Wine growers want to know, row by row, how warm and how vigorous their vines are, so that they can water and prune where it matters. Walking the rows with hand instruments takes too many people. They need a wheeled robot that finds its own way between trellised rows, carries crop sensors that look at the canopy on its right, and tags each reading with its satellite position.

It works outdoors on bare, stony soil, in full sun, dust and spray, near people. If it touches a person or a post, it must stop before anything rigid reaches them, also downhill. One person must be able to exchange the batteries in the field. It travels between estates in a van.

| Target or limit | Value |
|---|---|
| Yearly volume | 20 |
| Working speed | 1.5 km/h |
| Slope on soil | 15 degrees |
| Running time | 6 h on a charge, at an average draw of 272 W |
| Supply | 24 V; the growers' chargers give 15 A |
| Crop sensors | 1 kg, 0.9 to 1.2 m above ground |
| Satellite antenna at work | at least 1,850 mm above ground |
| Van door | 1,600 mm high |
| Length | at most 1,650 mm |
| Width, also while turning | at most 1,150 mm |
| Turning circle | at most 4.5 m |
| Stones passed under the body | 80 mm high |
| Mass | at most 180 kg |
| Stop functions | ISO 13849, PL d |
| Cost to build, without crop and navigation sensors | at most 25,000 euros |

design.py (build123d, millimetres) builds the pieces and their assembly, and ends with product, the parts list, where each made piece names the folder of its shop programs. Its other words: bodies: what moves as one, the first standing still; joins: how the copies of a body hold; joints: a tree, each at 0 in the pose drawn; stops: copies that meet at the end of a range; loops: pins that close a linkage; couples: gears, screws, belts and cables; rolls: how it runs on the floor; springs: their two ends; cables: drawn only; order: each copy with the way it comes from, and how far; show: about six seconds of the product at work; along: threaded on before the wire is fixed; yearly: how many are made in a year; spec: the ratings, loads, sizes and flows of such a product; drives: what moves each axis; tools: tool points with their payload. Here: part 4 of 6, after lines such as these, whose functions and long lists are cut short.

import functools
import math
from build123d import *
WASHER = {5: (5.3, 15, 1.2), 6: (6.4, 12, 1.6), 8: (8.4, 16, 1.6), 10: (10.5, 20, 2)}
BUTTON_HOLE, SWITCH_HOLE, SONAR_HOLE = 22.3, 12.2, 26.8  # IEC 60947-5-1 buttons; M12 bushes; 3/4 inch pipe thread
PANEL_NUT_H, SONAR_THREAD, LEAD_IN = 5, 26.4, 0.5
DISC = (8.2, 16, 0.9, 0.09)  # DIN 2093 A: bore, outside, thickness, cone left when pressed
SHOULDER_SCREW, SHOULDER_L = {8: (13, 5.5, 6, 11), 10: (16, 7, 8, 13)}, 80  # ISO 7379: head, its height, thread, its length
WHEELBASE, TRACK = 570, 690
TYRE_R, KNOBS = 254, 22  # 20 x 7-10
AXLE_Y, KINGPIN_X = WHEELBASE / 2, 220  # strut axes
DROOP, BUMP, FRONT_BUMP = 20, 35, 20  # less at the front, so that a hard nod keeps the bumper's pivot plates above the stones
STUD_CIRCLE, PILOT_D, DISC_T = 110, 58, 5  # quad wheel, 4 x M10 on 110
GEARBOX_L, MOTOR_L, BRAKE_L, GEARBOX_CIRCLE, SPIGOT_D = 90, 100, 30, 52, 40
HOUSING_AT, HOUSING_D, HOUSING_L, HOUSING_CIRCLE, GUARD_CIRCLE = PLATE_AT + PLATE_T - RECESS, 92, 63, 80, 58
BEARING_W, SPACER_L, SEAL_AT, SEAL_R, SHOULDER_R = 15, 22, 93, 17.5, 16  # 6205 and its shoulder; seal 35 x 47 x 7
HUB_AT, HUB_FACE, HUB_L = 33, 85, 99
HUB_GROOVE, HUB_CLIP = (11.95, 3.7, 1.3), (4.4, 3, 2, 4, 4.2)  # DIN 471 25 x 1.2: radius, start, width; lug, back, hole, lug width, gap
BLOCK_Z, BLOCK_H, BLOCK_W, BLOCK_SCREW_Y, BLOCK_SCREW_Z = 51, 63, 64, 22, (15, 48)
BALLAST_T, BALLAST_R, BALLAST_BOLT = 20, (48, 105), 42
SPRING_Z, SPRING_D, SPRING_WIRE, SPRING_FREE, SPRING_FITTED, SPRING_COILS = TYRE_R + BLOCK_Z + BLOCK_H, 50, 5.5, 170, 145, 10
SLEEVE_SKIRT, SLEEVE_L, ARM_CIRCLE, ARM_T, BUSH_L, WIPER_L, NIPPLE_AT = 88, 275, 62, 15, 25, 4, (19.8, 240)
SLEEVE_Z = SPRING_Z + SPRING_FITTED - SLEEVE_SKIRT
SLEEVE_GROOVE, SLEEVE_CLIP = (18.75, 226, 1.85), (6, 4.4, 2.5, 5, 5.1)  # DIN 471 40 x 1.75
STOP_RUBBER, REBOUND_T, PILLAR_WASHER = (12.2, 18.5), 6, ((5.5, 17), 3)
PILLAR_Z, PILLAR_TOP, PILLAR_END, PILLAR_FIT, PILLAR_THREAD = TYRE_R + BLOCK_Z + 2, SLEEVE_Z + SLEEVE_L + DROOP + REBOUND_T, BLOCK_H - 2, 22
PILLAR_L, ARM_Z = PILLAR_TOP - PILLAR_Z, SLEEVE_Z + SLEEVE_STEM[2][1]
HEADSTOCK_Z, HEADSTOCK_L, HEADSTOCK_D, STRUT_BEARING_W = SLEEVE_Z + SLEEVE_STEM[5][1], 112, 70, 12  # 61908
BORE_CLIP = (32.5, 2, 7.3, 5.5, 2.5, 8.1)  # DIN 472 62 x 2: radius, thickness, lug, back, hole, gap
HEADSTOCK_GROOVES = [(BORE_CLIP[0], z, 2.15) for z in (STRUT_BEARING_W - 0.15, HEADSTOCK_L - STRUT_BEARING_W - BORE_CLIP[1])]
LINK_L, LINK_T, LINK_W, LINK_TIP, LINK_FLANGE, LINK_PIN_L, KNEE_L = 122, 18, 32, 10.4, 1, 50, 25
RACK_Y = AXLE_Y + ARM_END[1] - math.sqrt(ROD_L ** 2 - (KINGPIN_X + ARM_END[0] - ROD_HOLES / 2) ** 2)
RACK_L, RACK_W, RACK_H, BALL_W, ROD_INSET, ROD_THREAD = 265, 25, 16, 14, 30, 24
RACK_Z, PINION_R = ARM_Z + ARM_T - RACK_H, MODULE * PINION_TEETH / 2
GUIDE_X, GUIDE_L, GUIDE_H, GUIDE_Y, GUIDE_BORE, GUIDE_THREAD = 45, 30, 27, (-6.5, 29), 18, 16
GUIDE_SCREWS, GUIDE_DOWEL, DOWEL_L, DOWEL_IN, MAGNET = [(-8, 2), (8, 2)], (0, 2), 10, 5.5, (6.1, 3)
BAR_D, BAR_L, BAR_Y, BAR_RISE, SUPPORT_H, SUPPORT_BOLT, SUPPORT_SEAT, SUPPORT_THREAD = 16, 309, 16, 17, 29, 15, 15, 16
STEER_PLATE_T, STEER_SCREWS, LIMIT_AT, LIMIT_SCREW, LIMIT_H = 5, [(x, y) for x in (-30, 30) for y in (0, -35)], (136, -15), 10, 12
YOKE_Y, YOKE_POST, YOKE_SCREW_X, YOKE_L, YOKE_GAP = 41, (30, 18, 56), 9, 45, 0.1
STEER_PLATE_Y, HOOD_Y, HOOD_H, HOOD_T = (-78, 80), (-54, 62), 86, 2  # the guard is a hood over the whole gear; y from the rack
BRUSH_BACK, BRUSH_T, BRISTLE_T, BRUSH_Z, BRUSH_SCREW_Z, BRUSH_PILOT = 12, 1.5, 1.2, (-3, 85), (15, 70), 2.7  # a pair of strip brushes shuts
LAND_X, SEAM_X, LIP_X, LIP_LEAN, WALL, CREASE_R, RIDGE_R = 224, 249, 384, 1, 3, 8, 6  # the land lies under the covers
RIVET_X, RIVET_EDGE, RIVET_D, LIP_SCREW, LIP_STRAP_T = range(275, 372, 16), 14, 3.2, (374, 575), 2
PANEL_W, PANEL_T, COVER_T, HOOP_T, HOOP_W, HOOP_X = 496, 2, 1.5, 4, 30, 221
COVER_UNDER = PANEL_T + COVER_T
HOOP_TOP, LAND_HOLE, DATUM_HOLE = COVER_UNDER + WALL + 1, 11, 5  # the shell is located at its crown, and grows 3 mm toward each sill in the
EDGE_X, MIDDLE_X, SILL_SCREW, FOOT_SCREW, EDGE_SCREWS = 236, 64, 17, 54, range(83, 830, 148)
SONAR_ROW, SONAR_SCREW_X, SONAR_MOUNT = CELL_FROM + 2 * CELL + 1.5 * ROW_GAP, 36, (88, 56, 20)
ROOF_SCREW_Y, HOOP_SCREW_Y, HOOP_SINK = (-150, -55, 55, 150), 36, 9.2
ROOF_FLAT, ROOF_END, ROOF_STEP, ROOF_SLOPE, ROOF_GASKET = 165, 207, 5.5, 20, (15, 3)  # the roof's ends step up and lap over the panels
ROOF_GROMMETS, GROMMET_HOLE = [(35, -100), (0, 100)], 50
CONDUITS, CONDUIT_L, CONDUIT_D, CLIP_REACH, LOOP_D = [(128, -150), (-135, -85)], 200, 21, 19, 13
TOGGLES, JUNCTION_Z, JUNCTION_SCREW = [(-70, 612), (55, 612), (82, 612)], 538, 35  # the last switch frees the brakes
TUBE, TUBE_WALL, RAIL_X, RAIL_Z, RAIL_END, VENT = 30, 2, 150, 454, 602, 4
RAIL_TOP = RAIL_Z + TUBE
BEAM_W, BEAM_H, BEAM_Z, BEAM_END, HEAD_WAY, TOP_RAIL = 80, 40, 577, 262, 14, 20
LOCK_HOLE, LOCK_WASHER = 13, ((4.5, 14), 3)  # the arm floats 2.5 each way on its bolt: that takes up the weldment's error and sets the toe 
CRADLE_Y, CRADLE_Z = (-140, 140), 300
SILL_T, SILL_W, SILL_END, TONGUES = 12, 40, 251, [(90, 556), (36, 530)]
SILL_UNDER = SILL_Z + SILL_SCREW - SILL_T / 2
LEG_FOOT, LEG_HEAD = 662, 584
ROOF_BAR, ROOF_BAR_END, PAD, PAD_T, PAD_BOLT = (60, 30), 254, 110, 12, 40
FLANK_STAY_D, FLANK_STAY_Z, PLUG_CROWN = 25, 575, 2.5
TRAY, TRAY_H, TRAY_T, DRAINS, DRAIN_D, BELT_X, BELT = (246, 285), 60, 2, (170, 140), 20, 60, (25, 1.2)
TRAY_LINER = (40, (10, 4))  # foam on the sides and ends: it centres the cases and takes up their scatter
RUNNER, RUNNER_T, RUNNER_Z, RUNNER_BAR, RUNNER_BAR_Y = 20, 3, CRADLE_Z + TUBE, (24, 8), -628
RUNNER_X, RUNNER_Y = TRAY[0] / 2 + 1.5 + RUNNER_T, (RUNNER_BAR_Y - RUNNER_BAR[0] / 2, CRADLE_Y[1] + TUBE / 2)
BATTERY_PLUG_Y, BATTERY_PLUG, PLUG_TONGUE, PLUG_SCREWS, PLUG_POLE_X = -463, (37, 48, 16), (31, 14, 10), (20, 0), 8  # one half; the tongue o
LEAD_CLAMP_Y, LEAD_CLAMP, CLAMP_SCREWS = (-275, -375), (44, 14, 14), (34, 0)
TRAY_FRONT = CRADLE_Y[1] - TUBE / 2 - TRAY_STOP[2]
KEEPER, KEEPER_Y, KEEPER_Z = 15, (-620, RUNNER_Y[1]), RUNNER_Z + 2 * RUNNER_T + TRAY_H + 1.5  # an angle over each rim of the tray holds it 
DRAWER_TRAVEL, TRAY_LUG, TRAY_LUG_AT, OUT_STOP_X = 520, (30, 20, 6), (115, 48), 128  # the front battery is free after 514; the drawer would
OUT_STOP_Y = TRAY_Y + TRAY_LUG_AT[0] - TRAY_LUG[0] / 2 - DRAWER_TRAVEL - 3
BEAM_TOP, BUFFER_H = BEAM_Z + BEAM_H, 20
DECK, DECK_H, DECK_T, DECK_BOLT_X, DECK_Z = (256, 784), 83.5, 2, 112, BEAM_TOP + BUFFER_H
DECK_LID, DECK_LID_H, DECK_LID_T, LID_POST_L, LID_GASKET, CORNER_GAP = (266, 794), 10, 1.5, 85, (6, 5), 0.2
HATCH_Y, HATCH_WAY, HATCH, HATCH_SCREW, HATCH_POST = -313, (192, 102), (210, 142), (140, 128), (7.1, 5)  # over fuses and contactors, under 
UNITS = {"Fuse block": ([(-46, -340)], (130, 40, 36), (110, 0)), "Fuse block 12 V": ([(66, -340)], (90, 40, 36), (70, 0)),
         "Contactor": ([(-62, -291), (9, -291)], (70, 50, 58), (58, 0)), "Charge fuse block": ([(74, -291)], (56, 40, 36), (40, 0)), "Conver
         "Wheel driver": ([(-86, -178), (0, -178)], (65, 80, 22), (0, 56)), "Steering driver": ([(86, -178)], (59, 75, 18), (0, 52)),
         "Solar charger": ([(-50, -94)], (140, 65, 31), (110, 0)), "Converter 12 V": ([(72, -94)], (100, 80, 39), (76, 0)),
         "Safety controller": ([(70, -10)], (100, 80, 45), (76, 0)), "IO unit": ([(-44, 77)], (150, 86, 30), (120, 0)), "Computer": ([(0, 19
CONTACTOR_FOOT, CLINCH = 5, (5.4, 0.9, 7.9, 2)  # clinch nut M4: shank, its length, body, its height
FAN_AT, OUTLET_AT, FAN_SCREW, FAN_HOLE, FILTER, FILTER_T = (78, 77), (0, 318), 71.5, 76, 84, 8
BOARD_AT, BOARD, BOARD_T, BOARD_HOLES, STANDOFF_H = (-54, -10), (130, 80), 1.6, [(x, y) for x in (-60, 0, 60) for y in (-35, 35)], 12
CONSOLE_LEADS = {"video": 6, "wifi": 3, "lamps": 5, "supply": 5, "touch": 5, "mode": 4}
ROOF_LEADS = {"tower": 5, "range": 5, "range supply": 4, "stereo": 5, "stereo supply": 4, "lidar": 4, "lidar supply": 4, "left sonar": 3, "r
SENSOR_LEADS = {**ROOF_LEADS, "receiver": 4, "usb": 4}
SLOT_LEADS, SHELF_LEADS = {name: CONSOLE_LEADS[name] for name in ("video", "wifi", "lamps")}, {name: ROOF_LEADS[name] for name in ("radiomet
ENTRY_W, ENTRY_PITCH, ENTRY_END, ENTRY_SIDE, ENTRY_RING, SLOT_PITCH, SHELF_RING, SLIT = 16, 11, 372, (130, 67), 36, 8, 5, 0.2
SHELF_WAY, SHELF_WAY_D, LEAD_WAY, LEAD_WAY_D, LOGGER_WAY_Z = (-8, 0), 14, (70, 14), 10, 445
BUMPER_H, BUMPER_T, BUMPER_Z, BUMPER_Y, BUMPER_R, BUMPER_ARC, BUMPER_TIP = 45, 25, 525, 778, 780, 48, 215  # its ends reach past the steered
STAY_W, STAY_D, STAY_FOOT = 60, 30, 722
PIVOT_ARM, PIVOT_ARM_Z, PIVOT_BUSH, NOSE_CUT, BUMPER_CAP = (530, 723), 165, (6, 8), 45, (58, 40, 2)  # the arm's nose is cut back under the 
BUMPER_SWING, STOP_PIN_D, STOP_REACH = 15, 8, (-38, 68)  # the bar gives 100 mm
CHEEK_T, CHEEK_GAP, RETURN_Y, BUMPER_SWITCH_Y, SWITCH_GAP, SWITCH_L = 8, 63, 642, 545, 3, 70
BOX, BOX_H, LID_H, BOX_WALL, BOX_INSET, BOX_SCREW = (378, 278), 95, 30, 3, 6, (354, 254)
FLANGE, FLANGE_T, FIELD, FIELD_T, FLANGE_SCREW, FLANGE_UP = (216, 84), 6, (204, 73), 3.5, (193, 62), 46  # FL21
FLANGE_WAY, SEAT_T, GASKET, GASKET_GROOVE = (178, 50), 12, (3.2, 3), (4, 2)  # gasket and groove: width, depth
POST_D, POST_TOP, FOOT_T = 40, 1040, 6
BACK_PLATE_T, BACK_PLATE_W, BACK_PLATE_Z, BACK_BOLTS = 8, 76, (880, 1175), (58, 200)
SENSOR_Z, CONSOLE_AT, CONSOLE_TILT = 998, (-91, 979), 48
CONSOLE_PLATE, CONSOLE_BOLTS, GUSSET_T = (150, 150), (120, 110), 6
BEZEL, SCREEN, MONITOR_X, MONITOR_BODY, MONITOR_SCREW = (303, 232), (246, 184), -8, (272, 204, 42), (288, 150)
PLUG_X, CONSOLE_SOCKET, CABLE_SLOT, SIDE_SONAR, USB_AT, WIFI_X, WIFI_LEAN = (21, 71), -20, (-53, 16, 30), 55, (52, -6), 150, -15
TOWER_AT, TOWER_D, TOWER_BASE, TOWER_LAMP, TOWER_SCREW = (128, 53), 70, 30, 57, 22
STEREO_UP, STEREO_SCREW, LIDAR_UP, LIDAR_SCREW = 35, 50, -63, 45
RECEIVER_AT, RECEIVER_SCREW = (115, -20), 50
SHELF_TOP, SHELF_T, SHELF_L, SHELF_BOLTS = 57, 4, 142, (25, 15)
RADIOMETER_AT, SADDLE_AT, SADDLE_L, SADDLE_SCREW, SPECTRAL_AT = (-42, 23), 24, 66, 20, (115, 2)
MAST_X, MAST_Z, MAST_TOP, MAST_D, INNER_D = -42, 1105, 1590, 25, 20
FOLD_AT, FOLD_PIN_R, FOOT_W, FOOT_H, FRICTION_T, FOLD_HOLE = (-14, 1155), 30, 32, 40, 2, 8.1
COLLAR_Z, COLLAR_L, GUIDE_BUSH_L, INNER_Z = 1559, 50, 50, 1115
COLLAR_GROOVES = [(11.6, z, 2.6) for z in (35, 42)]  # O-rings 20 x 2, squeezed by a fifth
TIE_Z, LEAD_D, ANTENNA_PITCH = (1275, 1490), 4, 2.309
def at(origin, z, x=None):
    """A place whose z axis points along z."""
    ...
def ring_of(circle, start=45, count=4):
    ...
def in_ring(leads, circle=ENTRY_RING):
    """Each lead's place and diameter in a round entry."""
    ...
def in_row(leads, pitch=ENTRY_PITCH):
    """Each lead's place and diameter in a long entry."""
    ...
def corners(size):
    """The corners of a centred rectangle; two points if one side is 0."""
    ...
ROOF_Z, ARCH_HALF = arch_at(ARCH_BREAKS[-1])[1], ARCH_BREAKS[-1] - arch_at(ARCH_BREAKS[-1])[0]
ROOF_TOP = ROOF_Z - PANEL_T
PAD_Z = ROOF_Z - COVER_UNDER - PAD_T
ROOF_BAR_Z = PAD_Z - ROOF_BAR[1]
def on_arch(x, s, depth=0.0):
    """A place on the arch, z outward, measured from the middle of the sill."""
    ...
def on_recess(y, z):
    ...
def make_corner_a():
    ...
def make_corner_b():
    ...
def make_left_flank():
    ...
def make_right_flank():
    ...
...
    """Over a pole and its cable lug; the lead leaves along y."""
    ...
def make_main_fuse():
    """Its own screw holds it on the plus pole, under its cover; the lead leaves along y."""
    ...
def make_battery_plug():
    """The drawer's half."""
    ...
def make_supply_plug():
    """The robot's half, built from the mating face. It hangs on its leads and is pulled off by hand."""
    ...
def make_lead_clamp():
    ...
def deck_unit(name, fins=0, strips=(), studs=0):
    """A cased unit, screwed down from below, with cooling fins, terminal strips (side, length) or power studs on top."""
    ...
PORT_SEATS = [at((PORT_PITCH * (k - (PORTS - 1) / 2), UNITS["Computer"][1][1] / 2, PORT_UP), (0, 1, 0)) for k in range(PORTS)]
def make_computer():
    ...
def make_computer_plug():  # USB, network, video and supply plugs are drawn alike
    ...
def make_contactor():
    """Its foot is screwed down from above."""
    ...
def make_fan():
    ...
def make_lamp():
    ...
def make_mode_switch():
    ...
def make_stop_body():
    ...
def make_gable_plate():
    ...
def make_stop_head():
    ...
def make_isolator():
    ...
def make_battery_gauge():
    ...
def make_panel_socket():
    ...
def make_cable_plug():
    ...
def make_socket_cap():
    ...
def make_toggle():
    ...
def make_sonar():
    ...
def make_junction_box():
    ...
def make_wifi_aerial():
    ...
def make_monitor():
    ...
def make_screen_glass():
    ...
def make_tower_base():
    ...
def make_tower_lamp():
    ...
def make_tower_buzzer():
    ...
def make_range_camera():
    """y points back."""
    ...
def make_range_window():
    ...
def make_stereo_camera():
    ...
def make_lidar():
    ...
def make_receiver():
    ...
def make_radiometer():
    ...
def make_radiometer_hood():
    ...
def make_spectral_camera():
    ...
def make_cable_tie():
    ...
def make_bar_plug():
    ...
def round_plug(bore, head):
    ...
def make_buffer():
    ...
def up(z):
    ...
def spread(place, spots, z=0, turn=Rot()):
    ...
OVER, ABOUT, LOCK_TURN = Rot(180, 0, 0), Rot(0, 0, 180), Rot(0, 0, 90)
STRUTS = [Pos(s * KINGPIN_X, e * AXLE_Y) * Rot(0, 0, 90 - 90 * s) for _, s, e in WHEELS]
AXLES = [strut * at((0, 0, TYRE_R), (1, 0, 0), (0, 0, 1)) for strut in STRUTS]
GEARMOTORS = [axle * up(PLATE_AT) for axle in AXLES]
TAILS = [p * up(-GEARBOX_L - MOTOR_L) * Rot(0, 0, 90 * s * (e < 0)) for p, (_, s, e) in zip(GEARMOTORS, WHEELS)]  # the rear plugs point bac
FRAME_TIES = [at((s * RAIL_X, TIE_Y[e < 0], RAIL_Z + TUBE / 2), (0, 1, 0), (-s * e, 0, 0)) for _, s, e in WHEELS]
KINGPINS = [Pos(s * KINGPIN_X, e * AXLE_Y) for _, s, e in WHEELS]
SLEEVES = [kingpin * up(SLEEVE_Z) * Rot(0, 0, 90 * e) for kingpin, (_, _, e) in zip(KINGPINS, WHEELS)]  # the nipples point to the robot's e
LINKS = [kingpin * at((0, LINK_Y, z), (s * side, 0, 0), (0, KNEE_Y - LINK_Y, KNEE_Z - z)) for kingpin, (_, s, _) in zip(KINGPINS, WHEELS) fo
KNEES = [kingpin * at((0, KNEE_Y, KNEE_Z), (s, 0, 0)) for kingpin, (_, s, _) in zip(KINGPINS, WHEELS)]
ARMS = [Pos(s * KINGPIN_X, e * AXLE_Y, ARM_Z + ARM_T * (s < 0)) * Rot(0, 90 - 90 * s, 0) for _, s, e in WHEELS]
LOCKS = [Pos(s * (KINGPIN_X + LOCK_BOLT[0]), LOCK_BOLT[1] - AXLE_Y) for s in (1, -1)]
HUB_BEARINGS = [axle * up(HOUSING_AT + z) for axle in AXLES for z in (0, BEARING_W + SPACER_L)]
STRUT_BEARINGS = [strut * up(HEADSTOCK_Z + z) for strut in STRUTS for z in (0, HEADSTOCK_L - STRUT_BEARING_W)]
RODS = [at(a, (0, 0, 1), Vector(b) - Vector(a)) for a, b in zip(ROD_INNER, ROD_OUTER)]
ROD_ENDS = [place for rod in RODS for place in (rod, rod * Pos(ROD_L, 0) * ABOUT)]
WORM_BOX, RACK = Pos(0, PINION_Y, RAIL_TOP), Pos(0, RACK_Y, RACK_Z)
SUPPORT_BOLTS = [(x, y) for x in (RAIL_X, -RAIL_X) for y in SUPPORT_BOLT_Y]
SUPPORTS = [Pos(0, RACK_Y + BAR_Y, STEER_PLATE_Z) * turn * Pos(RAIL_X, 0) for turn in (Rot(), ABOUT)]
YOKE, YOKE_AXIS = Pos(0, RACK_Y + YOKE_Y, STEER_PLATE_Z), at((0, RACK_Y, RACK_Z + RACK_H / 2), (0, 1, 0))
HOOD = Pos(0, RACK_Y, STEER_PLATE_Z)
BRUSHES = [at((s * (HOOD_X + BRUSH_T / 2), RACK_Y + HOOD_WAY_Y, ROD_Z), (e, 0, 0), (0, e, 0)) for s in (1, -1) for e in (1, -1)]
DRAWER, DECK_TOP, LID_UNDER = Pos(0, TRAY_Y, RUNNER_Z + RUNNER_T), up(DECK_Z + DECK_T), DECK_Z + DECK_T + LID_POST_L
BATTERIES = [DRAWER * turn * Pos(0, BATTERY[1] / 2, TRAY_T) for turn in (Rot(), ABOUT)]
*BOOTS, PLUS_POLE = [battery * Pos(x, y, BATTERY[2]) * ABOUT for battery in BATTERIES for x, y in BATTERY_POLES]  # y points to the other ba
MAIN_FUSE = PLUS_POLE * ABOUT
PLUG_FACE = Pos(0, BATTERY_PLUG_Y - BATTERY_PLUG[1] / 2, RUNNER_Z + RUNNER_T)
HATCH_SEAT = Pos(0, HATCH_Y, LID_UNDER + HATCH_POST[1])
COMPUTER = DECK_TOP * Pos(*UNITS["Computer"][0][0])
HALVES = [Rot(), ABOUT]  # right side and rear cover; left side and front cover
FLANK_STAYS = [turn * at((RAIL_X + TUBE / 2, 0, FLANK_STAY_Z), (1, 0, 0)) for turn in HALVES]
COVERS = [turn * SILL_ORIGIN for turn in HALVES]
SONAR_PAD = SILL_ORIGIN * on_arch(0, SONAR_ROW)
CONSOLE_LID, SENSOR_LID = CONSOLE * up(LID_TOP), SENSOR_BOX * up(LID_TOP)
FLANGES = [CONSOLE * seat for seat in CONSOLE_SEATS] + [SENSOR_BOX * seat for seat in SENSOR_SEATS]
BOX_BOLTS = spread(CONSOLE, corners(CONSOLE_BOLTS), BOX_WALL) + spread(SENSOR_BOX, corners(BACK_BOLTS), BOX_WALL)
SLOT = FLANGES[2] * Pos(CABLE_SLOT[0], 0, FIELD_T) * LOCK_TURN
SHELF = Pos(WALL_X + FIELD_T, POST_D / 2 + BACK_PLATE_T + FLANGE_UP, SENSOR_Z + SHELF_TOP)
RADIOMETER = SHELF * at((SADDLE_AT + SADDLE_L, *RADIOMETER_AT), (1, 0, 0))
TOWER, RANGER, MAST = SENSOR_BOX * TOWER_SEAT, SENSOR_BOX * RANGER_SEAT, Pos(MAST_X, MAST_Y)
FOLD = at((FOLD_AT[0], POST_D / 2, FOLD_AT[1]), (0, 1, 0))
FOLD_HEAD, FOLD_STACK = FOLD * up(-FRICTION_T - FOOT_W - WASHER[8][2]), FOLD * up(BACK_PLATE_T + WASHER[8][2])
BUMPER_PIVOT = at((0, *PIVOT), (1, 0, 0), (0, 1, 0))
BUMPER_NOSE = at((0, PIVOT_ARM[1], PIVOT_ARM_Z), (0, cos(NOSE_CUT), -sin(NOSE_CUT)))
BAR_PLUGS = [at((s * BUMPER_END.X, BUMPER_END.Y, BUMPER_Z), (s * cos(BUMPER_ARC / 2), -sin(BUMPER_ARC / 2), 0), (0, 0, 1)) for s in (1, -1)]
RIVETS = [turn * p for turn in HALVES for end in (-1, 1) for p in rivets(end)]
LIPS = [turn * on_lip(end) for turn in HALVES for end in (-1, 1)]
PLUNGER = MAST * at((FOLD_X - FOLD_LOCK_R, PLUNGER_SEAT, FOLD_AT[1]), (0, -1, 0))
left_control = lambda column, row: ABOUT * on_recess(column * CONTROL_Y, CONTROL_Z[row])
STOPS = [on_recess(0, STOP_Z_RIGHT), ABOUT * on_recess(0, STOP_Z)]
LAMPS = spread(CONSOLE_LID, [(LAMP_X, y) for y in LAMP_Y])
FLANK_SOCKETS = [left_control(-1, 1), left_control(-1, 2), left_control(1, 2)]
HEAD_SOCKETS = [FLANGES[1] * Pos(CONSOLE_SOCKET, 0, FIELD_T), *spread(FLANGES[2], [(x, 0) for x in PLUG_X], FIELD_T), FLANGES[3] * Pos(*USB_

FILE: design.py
PLUGS = FLANK_SOCKETS[:2] + HEAD_SOCKETS[:3]
FLANK_DEVICES = [*STOPS, left_control(-1, 0), left_control(1, 0), left_control(1, 1), *FLANK_SOCKETS]
SWITCHES = [on_recess(y, z) for y, z in TOGGLES]
SIDE_SONARS = [flange * Pos(-SIDE_SONAR, 0, FIELD_T) for flange in FLANGES[3:]]
BUMPER_SWITCH = Pos(0, BUMPER_SWITCH_Y, PIVOT_ARM_TOP + SWITCH_GAP)  # the arm's tail drops away from it; it opens at 4 mm
behind = lambda places, t: [p * up(-t - PANEL_NUT_H) for p in places]
arch_spots = lambda spots, depth=0, covers=COVERS: [cover * on_arch(x, s, depth) for cover in covers for x, s in spots]

if __name__ == "__main__":
    copies = lambda places, piece: [place * piece for place in places]
    units = lambda name, **looks: copies(spread(DECK_TOP, UNITS[name][0]), deck_unit(name, **looks))
    rail_sides, both_axles = (RAIL_X, -RAIL_X), (AXLE_Y, -AXLE_Y)
    assembly = Compound(children=[
        *copies([at((x, RAIL_END, RAIL_Z + TUBE / 2), (0, -1, 0)) for x in rail_sides], make_main_rail()),  # Main rail
        *copies([Pos(x, y, CRADLE_Z + TUBE) for y in CRADLE_Y for x in rail_sides], make_cradle_post()),  # Cradle post
        *copies([at((-RAIL_X - TUBE / 2, y, CRADLE_Z + TUBE / 2), (1, 0, 0)) for y in CRADLE_Y], make_cradle_tube()),  # Cradle tube
        *copies([Pos(x, y, RAIL_TOP) for y in both_axles for x in rail_sides], make_beam_post()),  # Beam post
        *copies([at((x, e * TUBE / 2, BEAM_Z + BEAM_H / 2), (0, e, 0), (e, 0, 0)) for e in (1, -1) for x in rail_sides], make_top_rail()),  # Top rail
        *copies([at((-BEAM_END, y, BEAM_Z + BEAM_H / 2), (1, 0, 0), (0, 1, 0)) for y in both_axles], make_axle_beam()),  # Axle beam
        *copies([strut * up(HEADSTOCK_Z) for strut in STRUTS], make_headstock()),  # Headstock
        *copies([turn * Pos(x, -LEG_FOOT, SILL_UNDER + SILL_T) * Rot(-LEG_LEAN, 0, 0) for turn in HALVES for x in rail_sides], make_leg()),  # Leg
        Pos(0, -SILL_FACE, SILL_UNDER) * make_rear_sill(),  # Rear sill-1
        Pos(0, SILL_FACE, SILL_UNDER) * ABOUT * make_front_sill(),  # Front sill-1
        *copies([BUMPER_PIVOT * up(x) for x in (CHEEK_GAP / 2, -CHEEK_GAP / 2 - CHEEK_T)], make_bumper_cheek()),  # Bumper cheek
        *copies([Pos(x, 0, RAIL_TOP) for x in rail_sides], make_roof_post()),  # Roof post
        *copies(FLANK_STAYS, make_flank_stay()),  # Flank stay
        *copies([p * up(FLANK_STAY_L) for p in FLANK_STAYS], round_plug(FLANK_STAY_D - 2 * TUBE_WALL, FLANK_STAY_D - 1)),  # Stay plug
        at((-ROOF_BAR_END, 0, ROOF_BAR_Z + ROOF_BAR[1] / 2), (1, 0, 0), (0, 1, 0)) * make_roof_bar(),  # Roof bar-1
        up(PAD_Z) * make_head_pad(),  # Head pad-1
        *copies([Pos(x, 0, PAD_Z) for x in (EDGE_X, -EDGE_X)], make_hoop_pad()),  # Hoop pad
        *copies([at((s * RUNNER_X, y, RUNNER_Z), (0, s, 0), (-s, 0, 0)) for s, y in zip((1, -1), RUNNER_Y)], make_runner()),  # Runner
        *copies([at((s * (RAIL_X - TUBE / 2), y, KEEPER_Z), (0, -s, 0), (-s, 0, 0)) for s, y in zip((1, -1), KEEPER_Y[::-1])], make_tray_keeper()),  # Tray keeper
        Pos(0, RUNNER_BAR_Y, RUNNER_Z - RUNNER_BAR[1]) * make_runner_bar(),  # Runner bar-1
        at((0, TRAY_FRONT, RUNNER_Z + RUNNER_T / 2), (0, 1, 0)) * make_tray_stop(),  # Tray stop-1

        *copies(GEARMOTORS, make_wheel_gearbox()),  # Wheel gearbox
        *copies([p * up(-GEARBOX_L) for p in GEARMOTORS], make_wheel_motor()),  # Wheel motor
        *copies(TAILS, make_wheel_brake()),  # Wheel brake and encoder
        *copies(FRAME_TIES, make_frame_tie()),  # Frame tie
        *copies(GEARMOTORS, make_wheel_shaft()),  # Gearbox shaft
        *copies(GEARMOTORS, make_bearing_plate()),  # Bearing plate
        *copies([q for p in GEARMOTORS for q in spread(p, ring_of(GEARBOX_CIRCLE, 0), GEARBOX_SEAT)], cap_screw(5, 16)),  # Gearbox screw
        *copies([kingpin * up(TYRE_R + BLOCK_Z) for kingpin in KINGPINS], make_pillar_block()),  # Pillar block
        *copies([q for p in GEARMOTORS for q in spread(p, PLATE_BLOCK_SCREWS, BLOCK_SEAT)], cap_screw(6, 20)),  # Block screw
        *copies([axle * up(HOUSING_AT) for axle in AXLES], make_bearing_housing()),  # Bearing housing
        *copies([q for p in GEARMOTORS for q in spread(p, ring_of(HOUSING_CIRCLE), 0, OVER)], cap_screw(6, 25)),  # Housing screw
        *copies(HUB_BEARINGS, race(16.85, 26, BEARING_W, rim_edge=0.6)),  # Hub bearing outer
        *copies(HUB_BEARINGS, race(12.5, 16.8, BEARING_W, 0.6)),  # Hub bearing inner
        *copies([axle * up(HOUSING_AT + BEARING_W) for axle in AXLES], make_outer_spacer()),  # Outer spacer
        *copies([axle * up(HOUSING_AT + BEARING_W) for axle in AXLES], make_inner_spacer()),  # Inner spacer
        *copies([axle * up(SEAL_AT) for axle in AXLES], round_part([(SEAL_R, 0), (23.5, 0), (23.5, 7), (21.5, 7), (21.5, 2), (SEAL_R + 2.5, 2), (SEAL_R + 2.5, 6), (SEAL_R, 5)])),  # Hub seal
        *copies([axle * up(HOUSING_AT + HOUSING_L) for axle in AXLES], make_dust_guard()),  # Dust guard
        *copies([q for axle in AXLES for q in spread(axle, ring_of(GUARD_CIRCLE, 0, 3), HOUSING_AT + HOUSING_L + 2)], button_screw(4, 10)),  # Guard screw
        *copies([axle * up(HUB_AT) for axle in AXLES], make_hub()),  # Hub
        *copies([axle * up(HOUSING_AT - 1.2) for axle in AXLES], circlip(HUB_GROOVE[0], 1.2, *HUB_CLIP)),  # Hub circlip
        *copies([axle * up(HUB_AT + HUB_L - 4) for axle in AXLES], round_plug(20, 24)),  # Hub plug
        *copies([q for axle in AXLES for q in spread(axle, ring_of(STUD_CIRCLE), HUB_AT + HUB_FACE + 16)], threaded_rod(10, 28)),  # Wheel stud
        *copies([axle * up(TRACK / 2 - KINGPIN_X) for axle in AXLES], make_rim()),  # Rim
        *copies([axle * up(TRACK / 2 - KINGPIN_X) for axle in AXLES], make_tyre()),  # Tyre
        *copies([q for axle in AXLES for q in spread(axle, ring_of(STUD_CIRCLE), HUB_AT + HUB_FACE + DISC_T)], make_wheel_nut()),  # Wheel nut
        *copies([p * up(-BALLAST_T) for p in GEARMOTORS[:2]], make_ballast()),  # Ballast
        *copies([q for p in GEARMOTORS[:2] for q in spread(p, BALLAST_BOLTS, -BALLAST_T, OVER)], cap_screw(8, 35)),  # Ballast screw

        *copies([strut * up(PILLAR_Z) for strut in STRUTS], make_pillar()),  # Pillar
        *copies([strut * up(SPRING_Z) for strut in STRUTS[:2]], sleeve(STOP_RUBBER, SLEEVE_Z - SPRING_Z - FRONT_BUMP)),  # Front bump stop
        *copies([strut * up(SPRING_Z) for strut in STRUTS[2:]], sleeve(STOP_RUBBER, SLEEVE_Z - SPRING_Z - BUMP)),  # Rear bump stop
        *copies([strut * up(PILLAR_TOP - REBOUND_T) for strut in STRUTS], sleeve(STOP_RUBBER, REBOUND_T)),  # Rebound ring
        *copies([strut * up(PILLAR_TOP) for strut in STRUTS], sleeve(*PILLAR_WASHER)),  # Pillar washer
        *copies([strut * up(PILLAR_TOP + PILLAR_WASHER[1]) for strut in STRUTS], button_screw(10, 20)),  # Pillar screw
        *copies([strut * up(SPRING_Z) for strut in STRUTS], make_road_spring()),  # Road spring
        *copies(SLEEVES, make_strut_sleeve()),  # Strut sleeve
        *copies([p * NIPPLE_SEAT for p in SLEEVES], make_grease_nipple()),  # Grease nipple
        *copies([strut * up(SLEEVE_Z + z) for strut in STRUTS for z in (WIPER_L, SLEEVE_L - WIPER_L - BUSH_L)], race(12.5, 14, BUSH_L, rim_edge=0.6)),  # Strut bush
        *copies([strut * end for strut in STRUTS for end in (up(SLEEVE_Z), up(SLEEVE_Z + SLEEVE_L) * OVER)], round_part([(12.4, 0.5), (14, 0), (16.05, 0), (16.05, WIPER_L), (13.5, WIPER_L), (13.5, 2)])),  # Strut wiper
        *copies(STRUT_BEARINGS, race(23.55, 31, STRUT_BEARING_W, rim_edge=0.6)),  # Strut bearing outer
        *copies(STRUT_BEARINGS, race(20, 23.5, STRUT_BEARING_W, 0.6)),  # Strut bearing inner
        *copies([strut * up(HEADSTOCK_Z + STRUT_BEARING_W) for strut in STRUTS], make_strut_spacer()),  # Strut spacer
        *copies([strut * up(HEADSTOCK_Z + z) for strut in STRUTS for z in (STRUT_BEARING_W, HEADSTOCK_GROOVES[1][1])], bore_clip(*BORE_CLIP)),  # Headstock circlip
        *copies([strut * up(HEADSTOCK_Z + HEADSTOCK_L) for strut in STRUTS], circlip(SLEEVE_GROOVE[0], 1.75, *SLEEVE_CLIP)),  # Strut circlip
        *copies(ARMS[:2], make_steering_arm()),  # Steering arm
        *copies(ARMS[2:], make_lock_arm()),  # Lock arm
        *copies([q for strut in STRUTS for q in spread(strut, ring_of(ARM_CIRCLE), SPRING_Z + SPRING_FITTED, OVER)], cap_screw(6, 20)),  # Arm screw
        *copies(LINKS, make_torque_link()),  # Torque link
        *copies([link * turn * up(LINK_W / 2) for link in LINKS for turn in (Rot(), OVER)], flanged_bush(9.5)),  # Link bush
        *copies([link * Pos(LINK_L, 0, LINK_FLANGE + LINK_TIP / 2) * turn * up(LINK_TIP / 2) for link in LINKS for turn in (Rot(), OVER)], flanged_bush(5.5)),  # Knee bush
        *copies([link * up(-LINK_PIN_L / 2) for link in LINKS], dowel(8, LINK_PIN_L)),  # Link pin
        *copies([knee * OVER * up(KNEE_L / 2) for knee in KNEES], shoulder_screw(8, KNEE_L)),  # Knee bolt
        *copies([knee * up(KNEE_L / 2) for knee in KNEES], washer(6)),  # Knee washer
        *copies([knee * up(KNEE_L / 2 + WASHER[6][2]) for knee in KNEES], lock_nut(6)),  # Knee nut
        *copies([p * up(RAIL_TOP) for p in LOCKS], make_lock_spacer()),  # Lock spacer
        *copies([p * up(RAIL_TOP - TUBE_WALL) * OVER for p in LOCKS], cap_screw(8, 70)),  # Lock bolt
        *copies([p * up(ARM_Z + ARM_T) for p in LOCKS], sleeve(*LOCK_WASHER)),  # Lock washer
        *copies([p * up(ARM_Z + ARM_T + LOCK_WASHER[1]) for p in LOCKS], lock_nut(8)),  # Lock nut

        Pos(0, RACK_Y, RAIL_TOP) * make_steering_plate(),  # Steering plate-1
        WORM_BOX * make_steering_motor(),  # Steering motor-1
        WORM_BOX * LOCK_TURN * make_steering_shaft(),  # Steering shaft-1
        *copies(spread(WORM_BOX, STEER_SCREWS, STEER_PLATE_T), cap_screw(6, 16)),  # Steering motor screw
        WORM_BOX * LOCK_TURN * PINION_KEY * key(4, 14),  # Pinion key-1
        WORM_BOX * LOCK_TURN * up(SHAFT_RISE) * make_pinion(),  # Pinion-1
        WORM_BOX * up(SHAFT_RISE + RACK_H) * washer(5),  # Pinion washer-1
        WORM_BOX * up(SHAFT_RISE + RACK_H + WASHER[5][2]) * cap_screw(5, 12),  # Pinion screw-1
        WORM_BOX * up(-WORM_BOX_H) * OVER * make_potentiometer(),  # Potentiometer-1
        WORM_BOX * up(11 - WORM_BOX_H) * threaded_rod(6.06, 22.9),  # Potentiometer shaft-1
        *copies(spread(WORM_BOX, corners((40, 0)), -WORM_BOX_H - 3, OVER), cap_screw(4, 10)),  # Potentiometer screw
        RACK * make_rack(),  # Rack-1
        *copies(spread(RACK, [(GUIDE_X, 0), (-GUIDE_X, 0)], -GUIDE_H), make_rack_guide()),  # Rack guide
        *copies([RACK * at((x + GUIDE_L / 2, BAR_Y, STEER_PLATE_Z + BAR_RISE - RACK_Z), (-1, 0, 0)) for x in (GUIDE_X, -GUIDE_X)], race(BAR_D / 2 + 0.03, GUIDE_BORE / 2 + 0.02, GUIDE_L, rim_edge=0.4)),  # Guide bush
        *copies(spread(RACK, RACK_DOWELS, -DOWEL_IN) + [p * up(DOWEL_IN - DOWEL_L) for p in SUPPORTS], dowel(4, DOWEL_L)),  # Rack dowel
        *copies([RACK * at((x, GUIDE_Y[0], MAGNET_UP - GUIDE_H), (0, 1, 0)) for x in (GUIDE_X, -GUIDE_X)], round_part([(0, 0), (3, 0), (3, 3), (0, 3)])),  # Limit magnet
        *copies(spread(RACK, RACK_SCREWS, RACK_H), cap_screw(5, 30)),  # Rack screw
        at((-BAR_L / 2, RACK_Y + BAR_Y, STEER_PLATE_Z + BAR_RISE), (1, 0, 0)) * make_slide_bar(),  # Slide bar-1
        *copies(SUPPORTS, make_bar_support()),  # Bar support
        *copies(spread(up(RAIL_TOP - TUBE_WALL), SUPPORT_BOLTS, 0, OVER), cap_screw(6, 20)),  # Support bolt
        *copies([Pos(s * LIMIT_AT[0], RACK_Y + LIMIT_AT[1], STEER_PLATE_Z) for s in (-1, 1)], make_limit_sensor()),  # Limit sensor
        *copies(spread(Pos(0, RACK_Y, STEER_PLATE_Z + LIMIT_H), LIMIT_SCREWS), cap_screw(3, 16)),  # Limit sensor screw
        YOKE * make_yoke_post(),  # Yoke post-1
        *copies(spread(YOKE, YOKE_SCREWS, -STEER_PLATE_T, OVER), cap_screw(6, 16)),  # Yoke post screw
        YOKE_AXIS * up(RACK_W / 2 + YOKE_GAP + YOKE_L) * socket_screw(10, YOKE_L, [(5, 0)], 5, 0),  # Yoke screw-1
        YOKE_AXIS * up(YOKE_Y + YOKE_POST[1] / 2) * hex_nut(10, 16, 5),  # Yoke nut-1
        HOOD * make_pinion_guard(),  # Pinion guard-1
        *copies(spread(HOOD, HOOD_SCREWS, HOOD_T), button_screw(4, 10)),  # Pinion guard screw
        *copies(BRUSHES, make_rack_brush()),  # Rack brush
        *copies([HOOD * p * up(BRUSH_T) for p in BRUSH_SCREWS], make_tapping_screw()),  # Brush screw

        *copies([rod * at((ROD_INSET, 0, 0), (1, 0, 0)) for rod in RODS], make_tie_rod()),  # Tie rod
        *copies(ROD_ENDS, make_rod_end()),  # Rod end
        *copies(ROD_ENDS, make_rod_end_ball()),  # Rod end ball
        *copies([p * at((ROD_INSET - 5, 0, 0), (1, 0, 0), (0, 1, 0)) for p in ROD_ENDS], hex_nut(10, 16, 5)),  # Rod nut
        *copies([p * up(-BALL_W / 2 - WASHER[10][2]) for p in ROD_ENDS], washer(10)),  # Rod washer
        *copies([p * up(BALL_W / 2) for p in ROD_ENDS], washer(10)),  # Safety washer
        *copies([p * up(BALL_W / 2 + WASHER[10][2]) for p in ROD_ENDS], cap_screw(10, 35)),  # Rod bolt

        DRAWER * make_battery_tray(),  # Battery tray-1
        *copies([DRAWER * at((s * TRAY[0] / 2, *TRAY_LUG_AT), (s, 0, 0), (0, 1, 0)) for s in (1, -1)], make_tray_lug()),  # Tray lug
        *copies([Pos(s * OUT_STOP_X, OUT_STOP_Y, KEEPER_Z) for s in (1, -1)], cap_screw(6, 20)),  # Drawer stop screw
        up(RUNNER_Z) * make_tray_handle(),  # Tray handle-1
        DRAWER * up(TRAY_H - TRAY_LINER[0] - 10) * make_tray_liner(),  # Tray liner-1
        *copies(BATTERIES, make_battery()),  # Battery
        *copies(BOOTS, make_pole_boot()),  # Pole boot
        MAIN_FUSE * make_main_fuse(),  # Main fuse-1
        *copies(spread(DRAWER, corners((2 * BELT_X, 0))), make_battery_strap()),  # Battery strap
        Pos(0, BATTERY_PLUG_Y, RUNNER_Z + RUNNER_T) * make_battery_plug(),  # Battery plug-1
        *copies(spread(up(RUNNER_Z), BATTERY_PLUG_SCREWS, 0, OVER), sunk_screw(4, 10)),  # Battery plug screw
        PLUG_FACE * make_supply_plug(),  # Supply plug-1
        *copies([Pos(0, y, RUNNER_Z + RUNNER_T) for y in LEAD_CLAMP_Y], make_lead_clamp()),  # Lead clamp
        *copies(spread(up(RUNNER_Z), LEAD_CLAMP_SCREWS, 0, OVER), sunk_screw(4, 10)),  # Lead clamp screw
        Pos(0, RUNNER_BAR_Y, RUNNER_Z + RUNNER_T) * make_wing_screw(),  # Drawer screw-1
        *copies(spread(up(BEAM_TOP), DECK_BOLTS), make_buffer()),  # Deck buffer
        *copies(spread(up(BEAM_TOP - TUBE_WALL), DECK_BOLTS, 0, OVER), cap_screw(6, 8)),  # Buffer bolt
        up(DECK_Z) * make_deck(),  # Deck-1
        *copies(spread(DECK_TOP, DECK_BOLTS), make_lid_post()),  # Lid post
        up(LID_UNDER + DECK_LID_T) * OVER * make_deck_lid(),  # Deck lid-1
        up(LID_UNDER - LID_GASKET[1]) * make_lid_gasket(),  # Lid gasket-1
        *copies(spread(up(LID_UNDER + DECK_LID_T), DECK_BOLTS), button_screw(6, 10)),  # Deck screw
        *copies(spread(HATCH_SEAT, corners(HATCH_SCREW), -HATCH_POST[1]), sleeve((2, HATCH_POST[0] / 2), HATCH_POST[1])),  # Hatch standoff
        HATCH_SEAT * make_fuse_hatch(),  # Fuse hatch-1
        HATCH_SEAT * up(-LID_GASKET[1]) * make_hatch_gasket(),  # Hatch gasket-1
        *copies(spread(HATCH_SEAT, corners(HATCH_SCREW), DECK_LID_T), button_screw(4, 6)),  # Hatch screw
        up(DECK_Z) * ENTRY_SEATS["Rear"] * deck_entry("Rear"),  # Rear entry-1
        up(DECK_Z) * ENTRY_SEATS["Front"] * deck_entry("Front"),  # Front entry-1
        up(DECK_Z) * ENTRY_SEATS["Left"] * deck_entry("Left"),  # Left entry-1
        up(DECK_Z) * ENTRY_SEATS["Right"] * deck_entry("Right"),  # Right entry-1
        COMPUTER * make_computer(),  # Computer-1
        *copies([COMPUTER * seat for seat in PORT_SEATS], make_computer_plug()),  # Computer plug
        *units("IO unit", strips=[(1, 130), (-1, 130)]),  # IO unit
        *units("Converter 12 V", fins=11, strips=[(1, 44)]),  # Converter 12 V
        *units("Wheel driver", fins=6, strips=[(1, 54), (-1, 30)]),  # Wheel driver
        *units("Steering driver", fins=5, strips=[(1, 48), (-1, 30)]),  # Steering driver
        *units("Solar charger", fins=12, strips=[(1, 60)]),  # Solar charger
        *units("Converter 5 V", fins=7, strips=[(1, 30)]),  # Converter 5 V
        *copies(spread(DECK_TOP, UNITS["Contactor"][0]), make_contactor()),  # Contactor
        *copies(spread(DECK_TOP, CONTACTOR_SCREWS, CONTACTOR_FOOT), button_screw(4, 10)),  # Contactor screw
        *copies(spread(up(DECK_Z), CONTACTOR_SCREWS, 0, OVER), make_clinch_nut()),  # Contactor nut
        *units("Fuse block", strips=[(1, 96)], studs=112),  # Fuse block
        *units("Fuse block 12 V", strips=[(1, 60)], studs=74),  # Fuse block 12 V
        *units("Charge fuse block", strips=[(1, 28)], studs=42),  # Charge fuse block
        *units("Safety controller", strips=[(1, 90), (-1, 90)]),  # Safety controller
        DECK_TOP * Pos(*FAN_AT) * make_fan(),  # Fan-1
        *copies(spread(up(DECK_Z), (FAN_AT, OUTLET_AT), 0, OVER), make_filter()),  # Air filter
        *copies(spread(up(DECK_Z - FILTER_T), FAN_SCREWS, 0, OVER), button_screw(4, 16)),  # Filter screw
        *copies(spread(DECK_TOP, FAN_SCREWS[4:]), lock_nut(4)),  # Filter nut
        *copies(spread(up(DECK_Z), UNIT_SCREWS, 0, OVER), button_screw(4, 10)),  # Unit screw
        *copies(spread(up(DECK_Z), BOARD_SCREWS), sleeve((1.5, 2.1), STANDOFF_H)),  # Standoff
        Pos(*BOARD_AT, DECK_Z + STANDOFF_H) * make_relay_board(),  # Relay board-1
        *copies(spread(up(DECK_Z + STANDOFF_H + BOARD_T), BOARD_SCREWS), button_screw(3, 8)),  # Board screw

        *copies([cover * Pos(HOOP_X, 0) for cover in COVERS], make_hoop()),  # Hoop
        *copies([turn * Pos(EDGE_X, y, ROOF_Z - HOOP_TOP) for turn in HALVES for y in (-HOOP_SCREW_Y, HOOP_SCREW_Y)], sunk_screw(4, 8)),  # Hoop screw
        HALVES[0] * make_right_flank(),  # Right flank-1
        HALVES[1] * make_left_flank(),  # Left flank-1
        *copies(HALVES, make_corner_a()),  # Corner shell A
        *copies(HALVES, make_corner_b()),  # Corner shell B
        *copies(HALVES, make_seam_strap_a()),  # Seam strap A
        *copies(HALVES, make_seam_strap_b()),  # Seam strap B
        *copies(RIVETS, make_rivet()),  # Seam rivet
        *copies([p * up(-WALL - LIP_STRAP_T) for p in LIPS], make_lip_strap()),  # Lip strap
        *copies(LIPS, button_screw(4, 12)),  # Lip screw
        *copies([p * up(-WALL - LIP_STRAP_T) * OVER for p in LIPS], lock_nut(4)),  # Lip nut
        STOPS[0] * sleeve((BUTTON_HOLE / 2, 30), 0.8),  # Stop plate-1
        STOPS[1] * make_gable_plate(),  # Gable plate-1
        *copies(STOPS, make_stop_body()),  # Stop button
        *copies(STOPS, make_stop_head()),  # Stop button head
        left_control(-1, 0) * make_lamp(),  # Start button-1
        left_control(1, 0) * make_isolator(),  # Isolator-1
        left_control(1, 1) * make_battery_gauge(),  # Battery gauge-1
        *copies(PLUGS, make_panel_socket()),  # Panel socket
        FLANK_SOCKETS[2] * make_panel_socket(),  # Charge socket-1
        FLANK_SOCKETS[2] * make_socket_cap(),  # Socket cap-1
        HEAD_SOCKETS[3] * make_panel_socket(),  # USB socket-1
        *copies(PLUGS, make_cable_plug()),  # Cable plug
        *copies(behind(FLANK_DEVICES, WALL) + behind(HEAD_SOCKETS, FIELD_T) + behind(LAMPS, BOX_WALL), hex_nut(22, 27, PANEL_NUT_H)),  # Panel nut
        *copies(SWITCHES[:2], make_toggle()),  # Toggle switch
        SWITCHES[2] * make_toggle(),  # Brake release switch-1
        *copies(behind(SWITCHES, WALL) + behind([CONSOLE * WIFI_SEAT], BOX_WALL) + [Pos(0, BUMPER_SWITCH_Y, SILL_UNDER + SILL_T)], hex_nut(12, 17, PANEL_NUT_H)),  # Switch nut
        on_recess(0, JUNCTION_Z) * make_junction_box(),  # Sensor junction box-1
        on_recess(0, LOGGER_WAY_Z) * grommet(WALL, SWITCH_HOLE, [((0, 0), 7)]),  # Logger grommet-1
        *copies([on_recess(y, JUNCTION_Z) * up(-WALL) * OVER for y in (-JUNCTION_SCREW, JUNCTION_SCREW)], button_screw(4, 10)),  # Junction box screw

        *copies(COVERS, make_centre_cover()),  # Centre cover
        COVERS[0] * make_rear_panel(),  # Rear solar panel-1
        COVERS[0] * make_rear_cells(),  # Rear solar cells-1
        COVERS[1] * make_front_panel(),  # Front solar panel-1
        COVERS[1] * make_front_cells(),  # Front solar cells-1
        *copies(arch_spots(COVER_EDGE), button_screw(4, 12)),  # Panel screw
        *copies(arch_spots(COVER_FOOT), button_screw(5, 12)),  # Panel foot screw
        *copies(arch_spots(COVER_MIDDLE), button_screw(5, 12)),  # Panel bolt
        *copies([p * OVER for p in arch_spots(COVER_MIDDLE, COVER_UNDER + 0.04)], lock_nut(5)),  # Panel bolt nut
        *copies(arch_spots(COVER_SILL, PANEL_T), button_screw(5, 16)),  # Sill screw
        SONAR_PAD * make_sonar_mount(),  # Sonar mount-1
        SONAR_PAD * SONAR_SEAT * make_sonar(),  # Rear sonar-1
        *copies(SIDE_SONARS, make_sonar()),  # Side sonar
        *copies(behind(SIDE_SONARS, FIELD_T), hex_nut(SONAR_THREAD, 32, PANEL_NUT_H)),  # Sonar nut
        *copies(arch_spots(SONAR_SCREWS, -SONAR_MOUNT[2], COVERS[:1]), button_screw(4, 30)),  # Sonar mount screw
        *copies([p * OVER for p in arch_spots(SONAR_SCREWS, COVER_UNDER, COVERS[:1])], lock_nut(4)),  # Sonar mount nut
        up(ROOF_TOP - COVER_T) * make_roof(),  # Roof-1
        *copies([turn * Pos(0, ROOF_END - ROOF_GASKET[0] / 2 - 2, ROOF_TOP - COVER_T + ROOF_STEP) for turn in HALVES], make_roof_gasket()),  # Roof gasket
        *copies(spread(up(ROOF_TOP), ROOF_SCREWS), button_screw(4, 10)),  # Roof screw
        Pos(*ROOF_GROMMETS[0], ROOF_TOP) * grommet(COVER_T, GROMMET_HOLE, in_ring(CONSOLE_LEADS).values()),  # Rear roof grommet-1
        Pos(*ROOF_GROMMETS[1], ROOF_TOP) * grommet(COVER_T, GROMMET_HOLE, in_ring(ROOF_LEADS).values()),  # Front roof grommet-1
        *copies([at((x, y, ROOF_TOP + CONDUIT_D / 2 + 1), (1, 0, 0)) for x, y in CONDUITS], make_conduit()),  # Conduit
        *copies([Pos(*p, ROOF_TOP) * Rot(0, 0, 90 + 90 * side) for p, (_, _, side) in zip(CLIPS, CLIP_SIDES)], make_conduit_clip()),  # Conduit clip
        *copies(spread(up(ROOF_TOP + 2), CLIPS), button_screw(4, 10)),  # Clip screw
        *copies(spread(up(ROOF_TOP - COVER_T), CLIPS, 0, OVER), lock_nut(4)),  # Clip nut

        at((0, PIVOT_ARM[1], PIVOT_ARM_Z), (0, -1, 0)) * make_bumper_arm(),  # Bumper arm-1
        BUMPER_NOSE * make_bumper_cap(),  # Bumper cap-1
        BUMPER_PIVOT * up(-PIVOT_BUSH_L / 2) * make_pivot_bush(),  # Pivot bush-1
        Pos(0, STAY_FOOT, PIVOT_ARM_TOP) * Rot(-STAY_LEAN, 0, 0) * make_bumper_stay(),  # Bumper stay-1
        Pos(0, BUMPER_Y, BUMPER_Z) * make_bumper_bar(),  # Bumper bar-1
        *copies(BAR_PLUGS, make_bar_plug()),  # Bar plug
        *copies([BUMPER_PIVOT * up(z) for z in (PIVOT_BUSH_L / 2 - LINER_L, -PIVOT_BUSH_L / 2)], race(5, PIVOT_BUSH[0], LINER_L, rim_edge=0.4)),  # Pivot liner
        BUMPER_PIVOT * up(SHOULDER_L / 2) * shoulder_screw(10),  # Pivot bolt-1
        BUMPER_PIVOT * up(-SHOULDER_L / 2) * OVER * lock_nut(8),  # Pivot nut-1
        *copies([BUMPER_PIVOT * Pos(p) * up(SHOULDER_L / 2) for p in STOP_PINS], shoulder_screw(STOP_PIN_D)),  # Bumper stop pin
        *copies([BUMPER_PIVOT * Pos(p) * up(-SHOULDER_L / 2) * OVER for p in STOP_PINS], lock_nut(6)),  # Stop nut
        Pos(0, RETURN_Y, RETURN_Z) * make_return_spring(),  # Return spring-1
        Pos(0, RETURN_Y, SILL_UNDER + SILL_T - 28) * dowel(16, 28),  # Spring pin-1
        Pos(0, RETURN_Y, RETURN_Z - TUBE_WALL) * OVER * button_screw(8, 16),  # Spring seat screw-1
        Pos(0, RETURN_Y, RETURN_Z) * lock_nut(8),  # Spring seat nut-1
        BUMPER_SWITCH * round_part([(0, 0), (6, 0), (6, SWITCH_L - 5), (4, SWITCH_L), (0, SWITCH_L)]),  # Bumper switch-1

        up(ROOF_TOP) * make_post_foot(),  # Post foot-1
        *copies(spread(up(POST_Z), corners((2 * PAD_BOLT,) * 2)), cap_screw(8, 20)),  # Post bolt
        up(POST_Z) * make_head_post(),  # Head post-1
        up(POST_TOP) * round_plug(POST_D - 2 * TUBE_WALL, POST_D - 1),  # Post plug-1
        at((0, POST_D / 2 + BACK_PLATE_T, SENSOR_Z), (0, -1, 0)) * make_back_plate(),  # Back plate-1
        at((-GUSSET_T / 2, -POST_D / 2, CONSOLE_AT[1]), (1, 0, 0), (0, 1, 0)) * make_gusset(),  # Gusset-1
        CONSOLE * up(-BACK_PLATE_T) * make_console_plate(),  # Console plate-1
        CONSOLE * make_console_box(),  # Console box-1
        CONSOLE_LID * make_console_lid(),  # Console lid-1
        SENSOR_BOX * make_sensor_box(),  # Sensor box-1
        SENSOR_LID * make_sensor_lid(),  # Sensor lid-1
        *copies(BOX_BOLTS, sleeve((3.35, 5.5), 1)),  # Box screw seal
        *copies([p * up(1) for p in BOX_BOLTS], button_screw(6, 12)),  # Box screw
        *copies([flange * up(-GASKET_GROOVE[1]) for flange in FLANGES], make_flange_gasket()),  # Flange gasket
        *copies(spread(CONSOLE_LID, corners(BOX_SCREW), -6) + spread(SENSOR_LID, corners(BOX_SCREW), -6), button_screw(6, 35)),  # Lid screw
        FLANGES[0] * make_blank_flange(),  # Blank flange-1
        FLANGES[1] * make_socket_flange(),  # Socket flange-1
        FLANGES[2] * make_cable_flange(),  # Cable flange-1
        FLANGES[3] * make_sonar_flange(),  # Sonar flange-1
        FLANGES[4] * make_crop_flange(),  # Crop flange-1
        *copies([p for flange in FLANGES for p in spread(flange, corners(FLANGE_SCREW), FIELD_T)], button_screw(5, 12)),  # Flange screw
        CONSOLE_LID * Pos(MONITOR_X, 0) * make_monitor(),  # Monitor-1
        CONSOLE_LID * Pos(MONITOR_X, 0) * make_screen_glass(),  # Screen glass-1
        *copies(spread(CONSOLE_LID, MONITOR_SCREWS, -BOX_WALL, OVER), button_screw(3, 8)),  # Monitor screw
        LAMPS[0] * make_mode_switch(),  # Mode switch-1
        LAMPS[1] * make_lamp(),  # White lamp-1
        LAMPS[2] * make_lamp(),  # Blue lamp-1
        LAMPS[3] * make_lamp(),  # Green lamp-1
        LAMPS[4] * make_lamp(),  # Amber lamp-1
        LAMPS[5] * make_lamp(),  # Red lamp-1
        CONSOLE * WIFI_SEAT * make_wifi_aerial(),  # Wifi aerial-1
        SENSOR_BOX * BOX_GROMMET * grommet(BOX_WALL, GROMMET_HOLE, [((-x, y), d) for (x, y), d in in_ring(SENSOR_LEADS).values()]),  # Box grommet-1
        SENSOR_BOX * LEAD_SEAT * grommet(BOX_WALL, LEAD_WAY_D, [((0, 0), LEAD_D)]),  # Lead grommet-1
        FLANGES[4] * Pos(*SHELF_WAY, FIELD_T) * grommet(FIELD_T, SHELF_WAY_D, in_ring(SHELF_LEADS, SHELF_RING).values()),  # Shelf grommet-1
        SLOT * slot_seal(FIELD_T, *CABLE_SLOT[1:], in_row(SLOT_LEADS, SLOT_PITCH).values()),  # Slot seal-1
        TOWER * make_tower_base(),  # Tower base-1
        TOWER * up(TOWER_BASE) * make_tower_lamp(),  # Tower blue-1
        TOWER * up(TOWER_BASE + TOWER_LAMP) * make_tower_lamp(),  # Tower green-1
        TOWER * up(TOWER_BASE + 2 * TOWER_LAMP) * make_tower_lamp(),  # Tower amber-1
        TOWER * up(TOWER_BASE + 3 * TOWER_LAMP) * make_tower_lamp(),  # Tower red-1
        TOWER * up(TOWER_BASE + 4 * TOWER_LAMP) * make_tower_buzzer(),  # Tower buzzer-1
        RANGER * make_range_camera(),  # Range camera-1
        RANGER * make_range_window(),  # Range window-1
        *copies([SENSOR_BOX * p * up(-BOX_WALL) * OVER for p in TOP_SCREWS], button_screw(4, 10)),  # Top screw
        SENSOR_LID * at((0, STEREO_UP + VISOR_UP, 0), (0, 1, 0), (0, 0, 1)) * make_camera_visor(),  # Camera visor-1
        SENSOR_LID * Pos(0, STEREO_UP, VISOR_T) * make_stereo_camera(),  # Stereo camera-1
        SENSOR_LID * Pos(0, LIDAR_UP) * make_lidar(),  # Lidar-1
        *copies(spread(SENSOR_LID, LID_SCREWS, -BOX_WALL, OVER), button_screw(4, 10)),  # Sensor screw
        SENSOR_BOX * Pos(*RECEIVER_AT, BOX_WALL) * make_receiver(),  # Satellite receiver-1
        *copies(spread(SENSOR_BOX, RECEIVER_SCREWS, 0, OVER), button_screw(4, 10)),  # Receiver screw
        SHELF * make_sensor_shelf(),  # Sensor shelf-1
        *copies(spread(FLANGES[4], SHELF_SCREWS, FIELD_T + SHELF_T), button_screw(5, 16)),  # Shelf screw
        *copies(spread(FLANGES[4], SHELF_SCREWS, 0, OVER), lock_nut(5)),  # Shelf nut

        SHELF * Pos(SADDLE_AT, RADIOMETER_AT[0]) * make_radiometer_saddle(),  # Radiometer saddle-1
        *copies(spread(SHELF, SADDLE_SCREWS, 0, OVER), round_part([(2, 0), (2.5, 0), (2.5, -6), (2, -6)])),  # Saddle insert
        *copies(spread(SHELF, SADDLE_SCREWS, -SHELF_T, OVER), button_screw(4, 10)),  # Saddle screw
        RADIOMETER * make_radiometer(),  # Radiometer-1
        RADIOMETER * make_radiometer_hood(),  # Radiometer hood-1
        SHELF * Pos(*SPECTRAL_AT, -SHELF_T) * OVER * make_spectral_camera(),  # Multispectral camera-1
        *copies(spread(SHELF, SPECTRAL_SCREWS), button_screw(4, 10)),  # Spectral screw

        MAST * up(FOLD_AT[1] - FOOT_H / 2) * make_mast_foot(),  # Mast foot-1
        FOLD * Pos(FOLD_PIN_R, 0, BACK_PLATE_T - 30.5) * dowel(8, 30),  # Fold pin-1
        FOLD * up(-FRICTION_T) * sleeve((4.2, 12), FRICTION_T),  # Friction washer-1
        *copies([FOLD_HEAD, FOLD * up(BACK_PLATE_T)], washer(8)),  # Fold washer
        FOLD_HEAD * OVER * cap_screw(8, 60),  # Fold bolt-1
        *copies([FOLD_STACK, FOLD_STACK * up(DISC[2])], make_disc_spring()),  # Fold disc spring
        FOLD_STACK * up(2 * DISC[2] + DISC[3]) * lock_nut(8),  # Fold nut-1
        PLUNGER * make_plunger_body(),  # Mast lock-1
        PLUNGER * make_plunger_pin(),  # Mast lock pin-1
        MAST * up(MAST_Z) * make_mast_tube(),  # Mast tube-1
        *copies([MAST * up(z) for z in TIE_Z], make_cable_tie()),  # Cable tie
        MAST * up(COLLAR_Z) * make_mast_collar(),  # Mast collar-1
        *copies([MAST * up(COLLAR_Z + z + width / 2) for _, z, width in COLLAR_GROOVES], make_grip_ring()),  # Grip ring
        MAST * up(INNER_Z) * make_inner_tube(),  # Inner tube-1
        MAST * up(INNER_Z) * make_mast_bush(),  # Mast bush-1
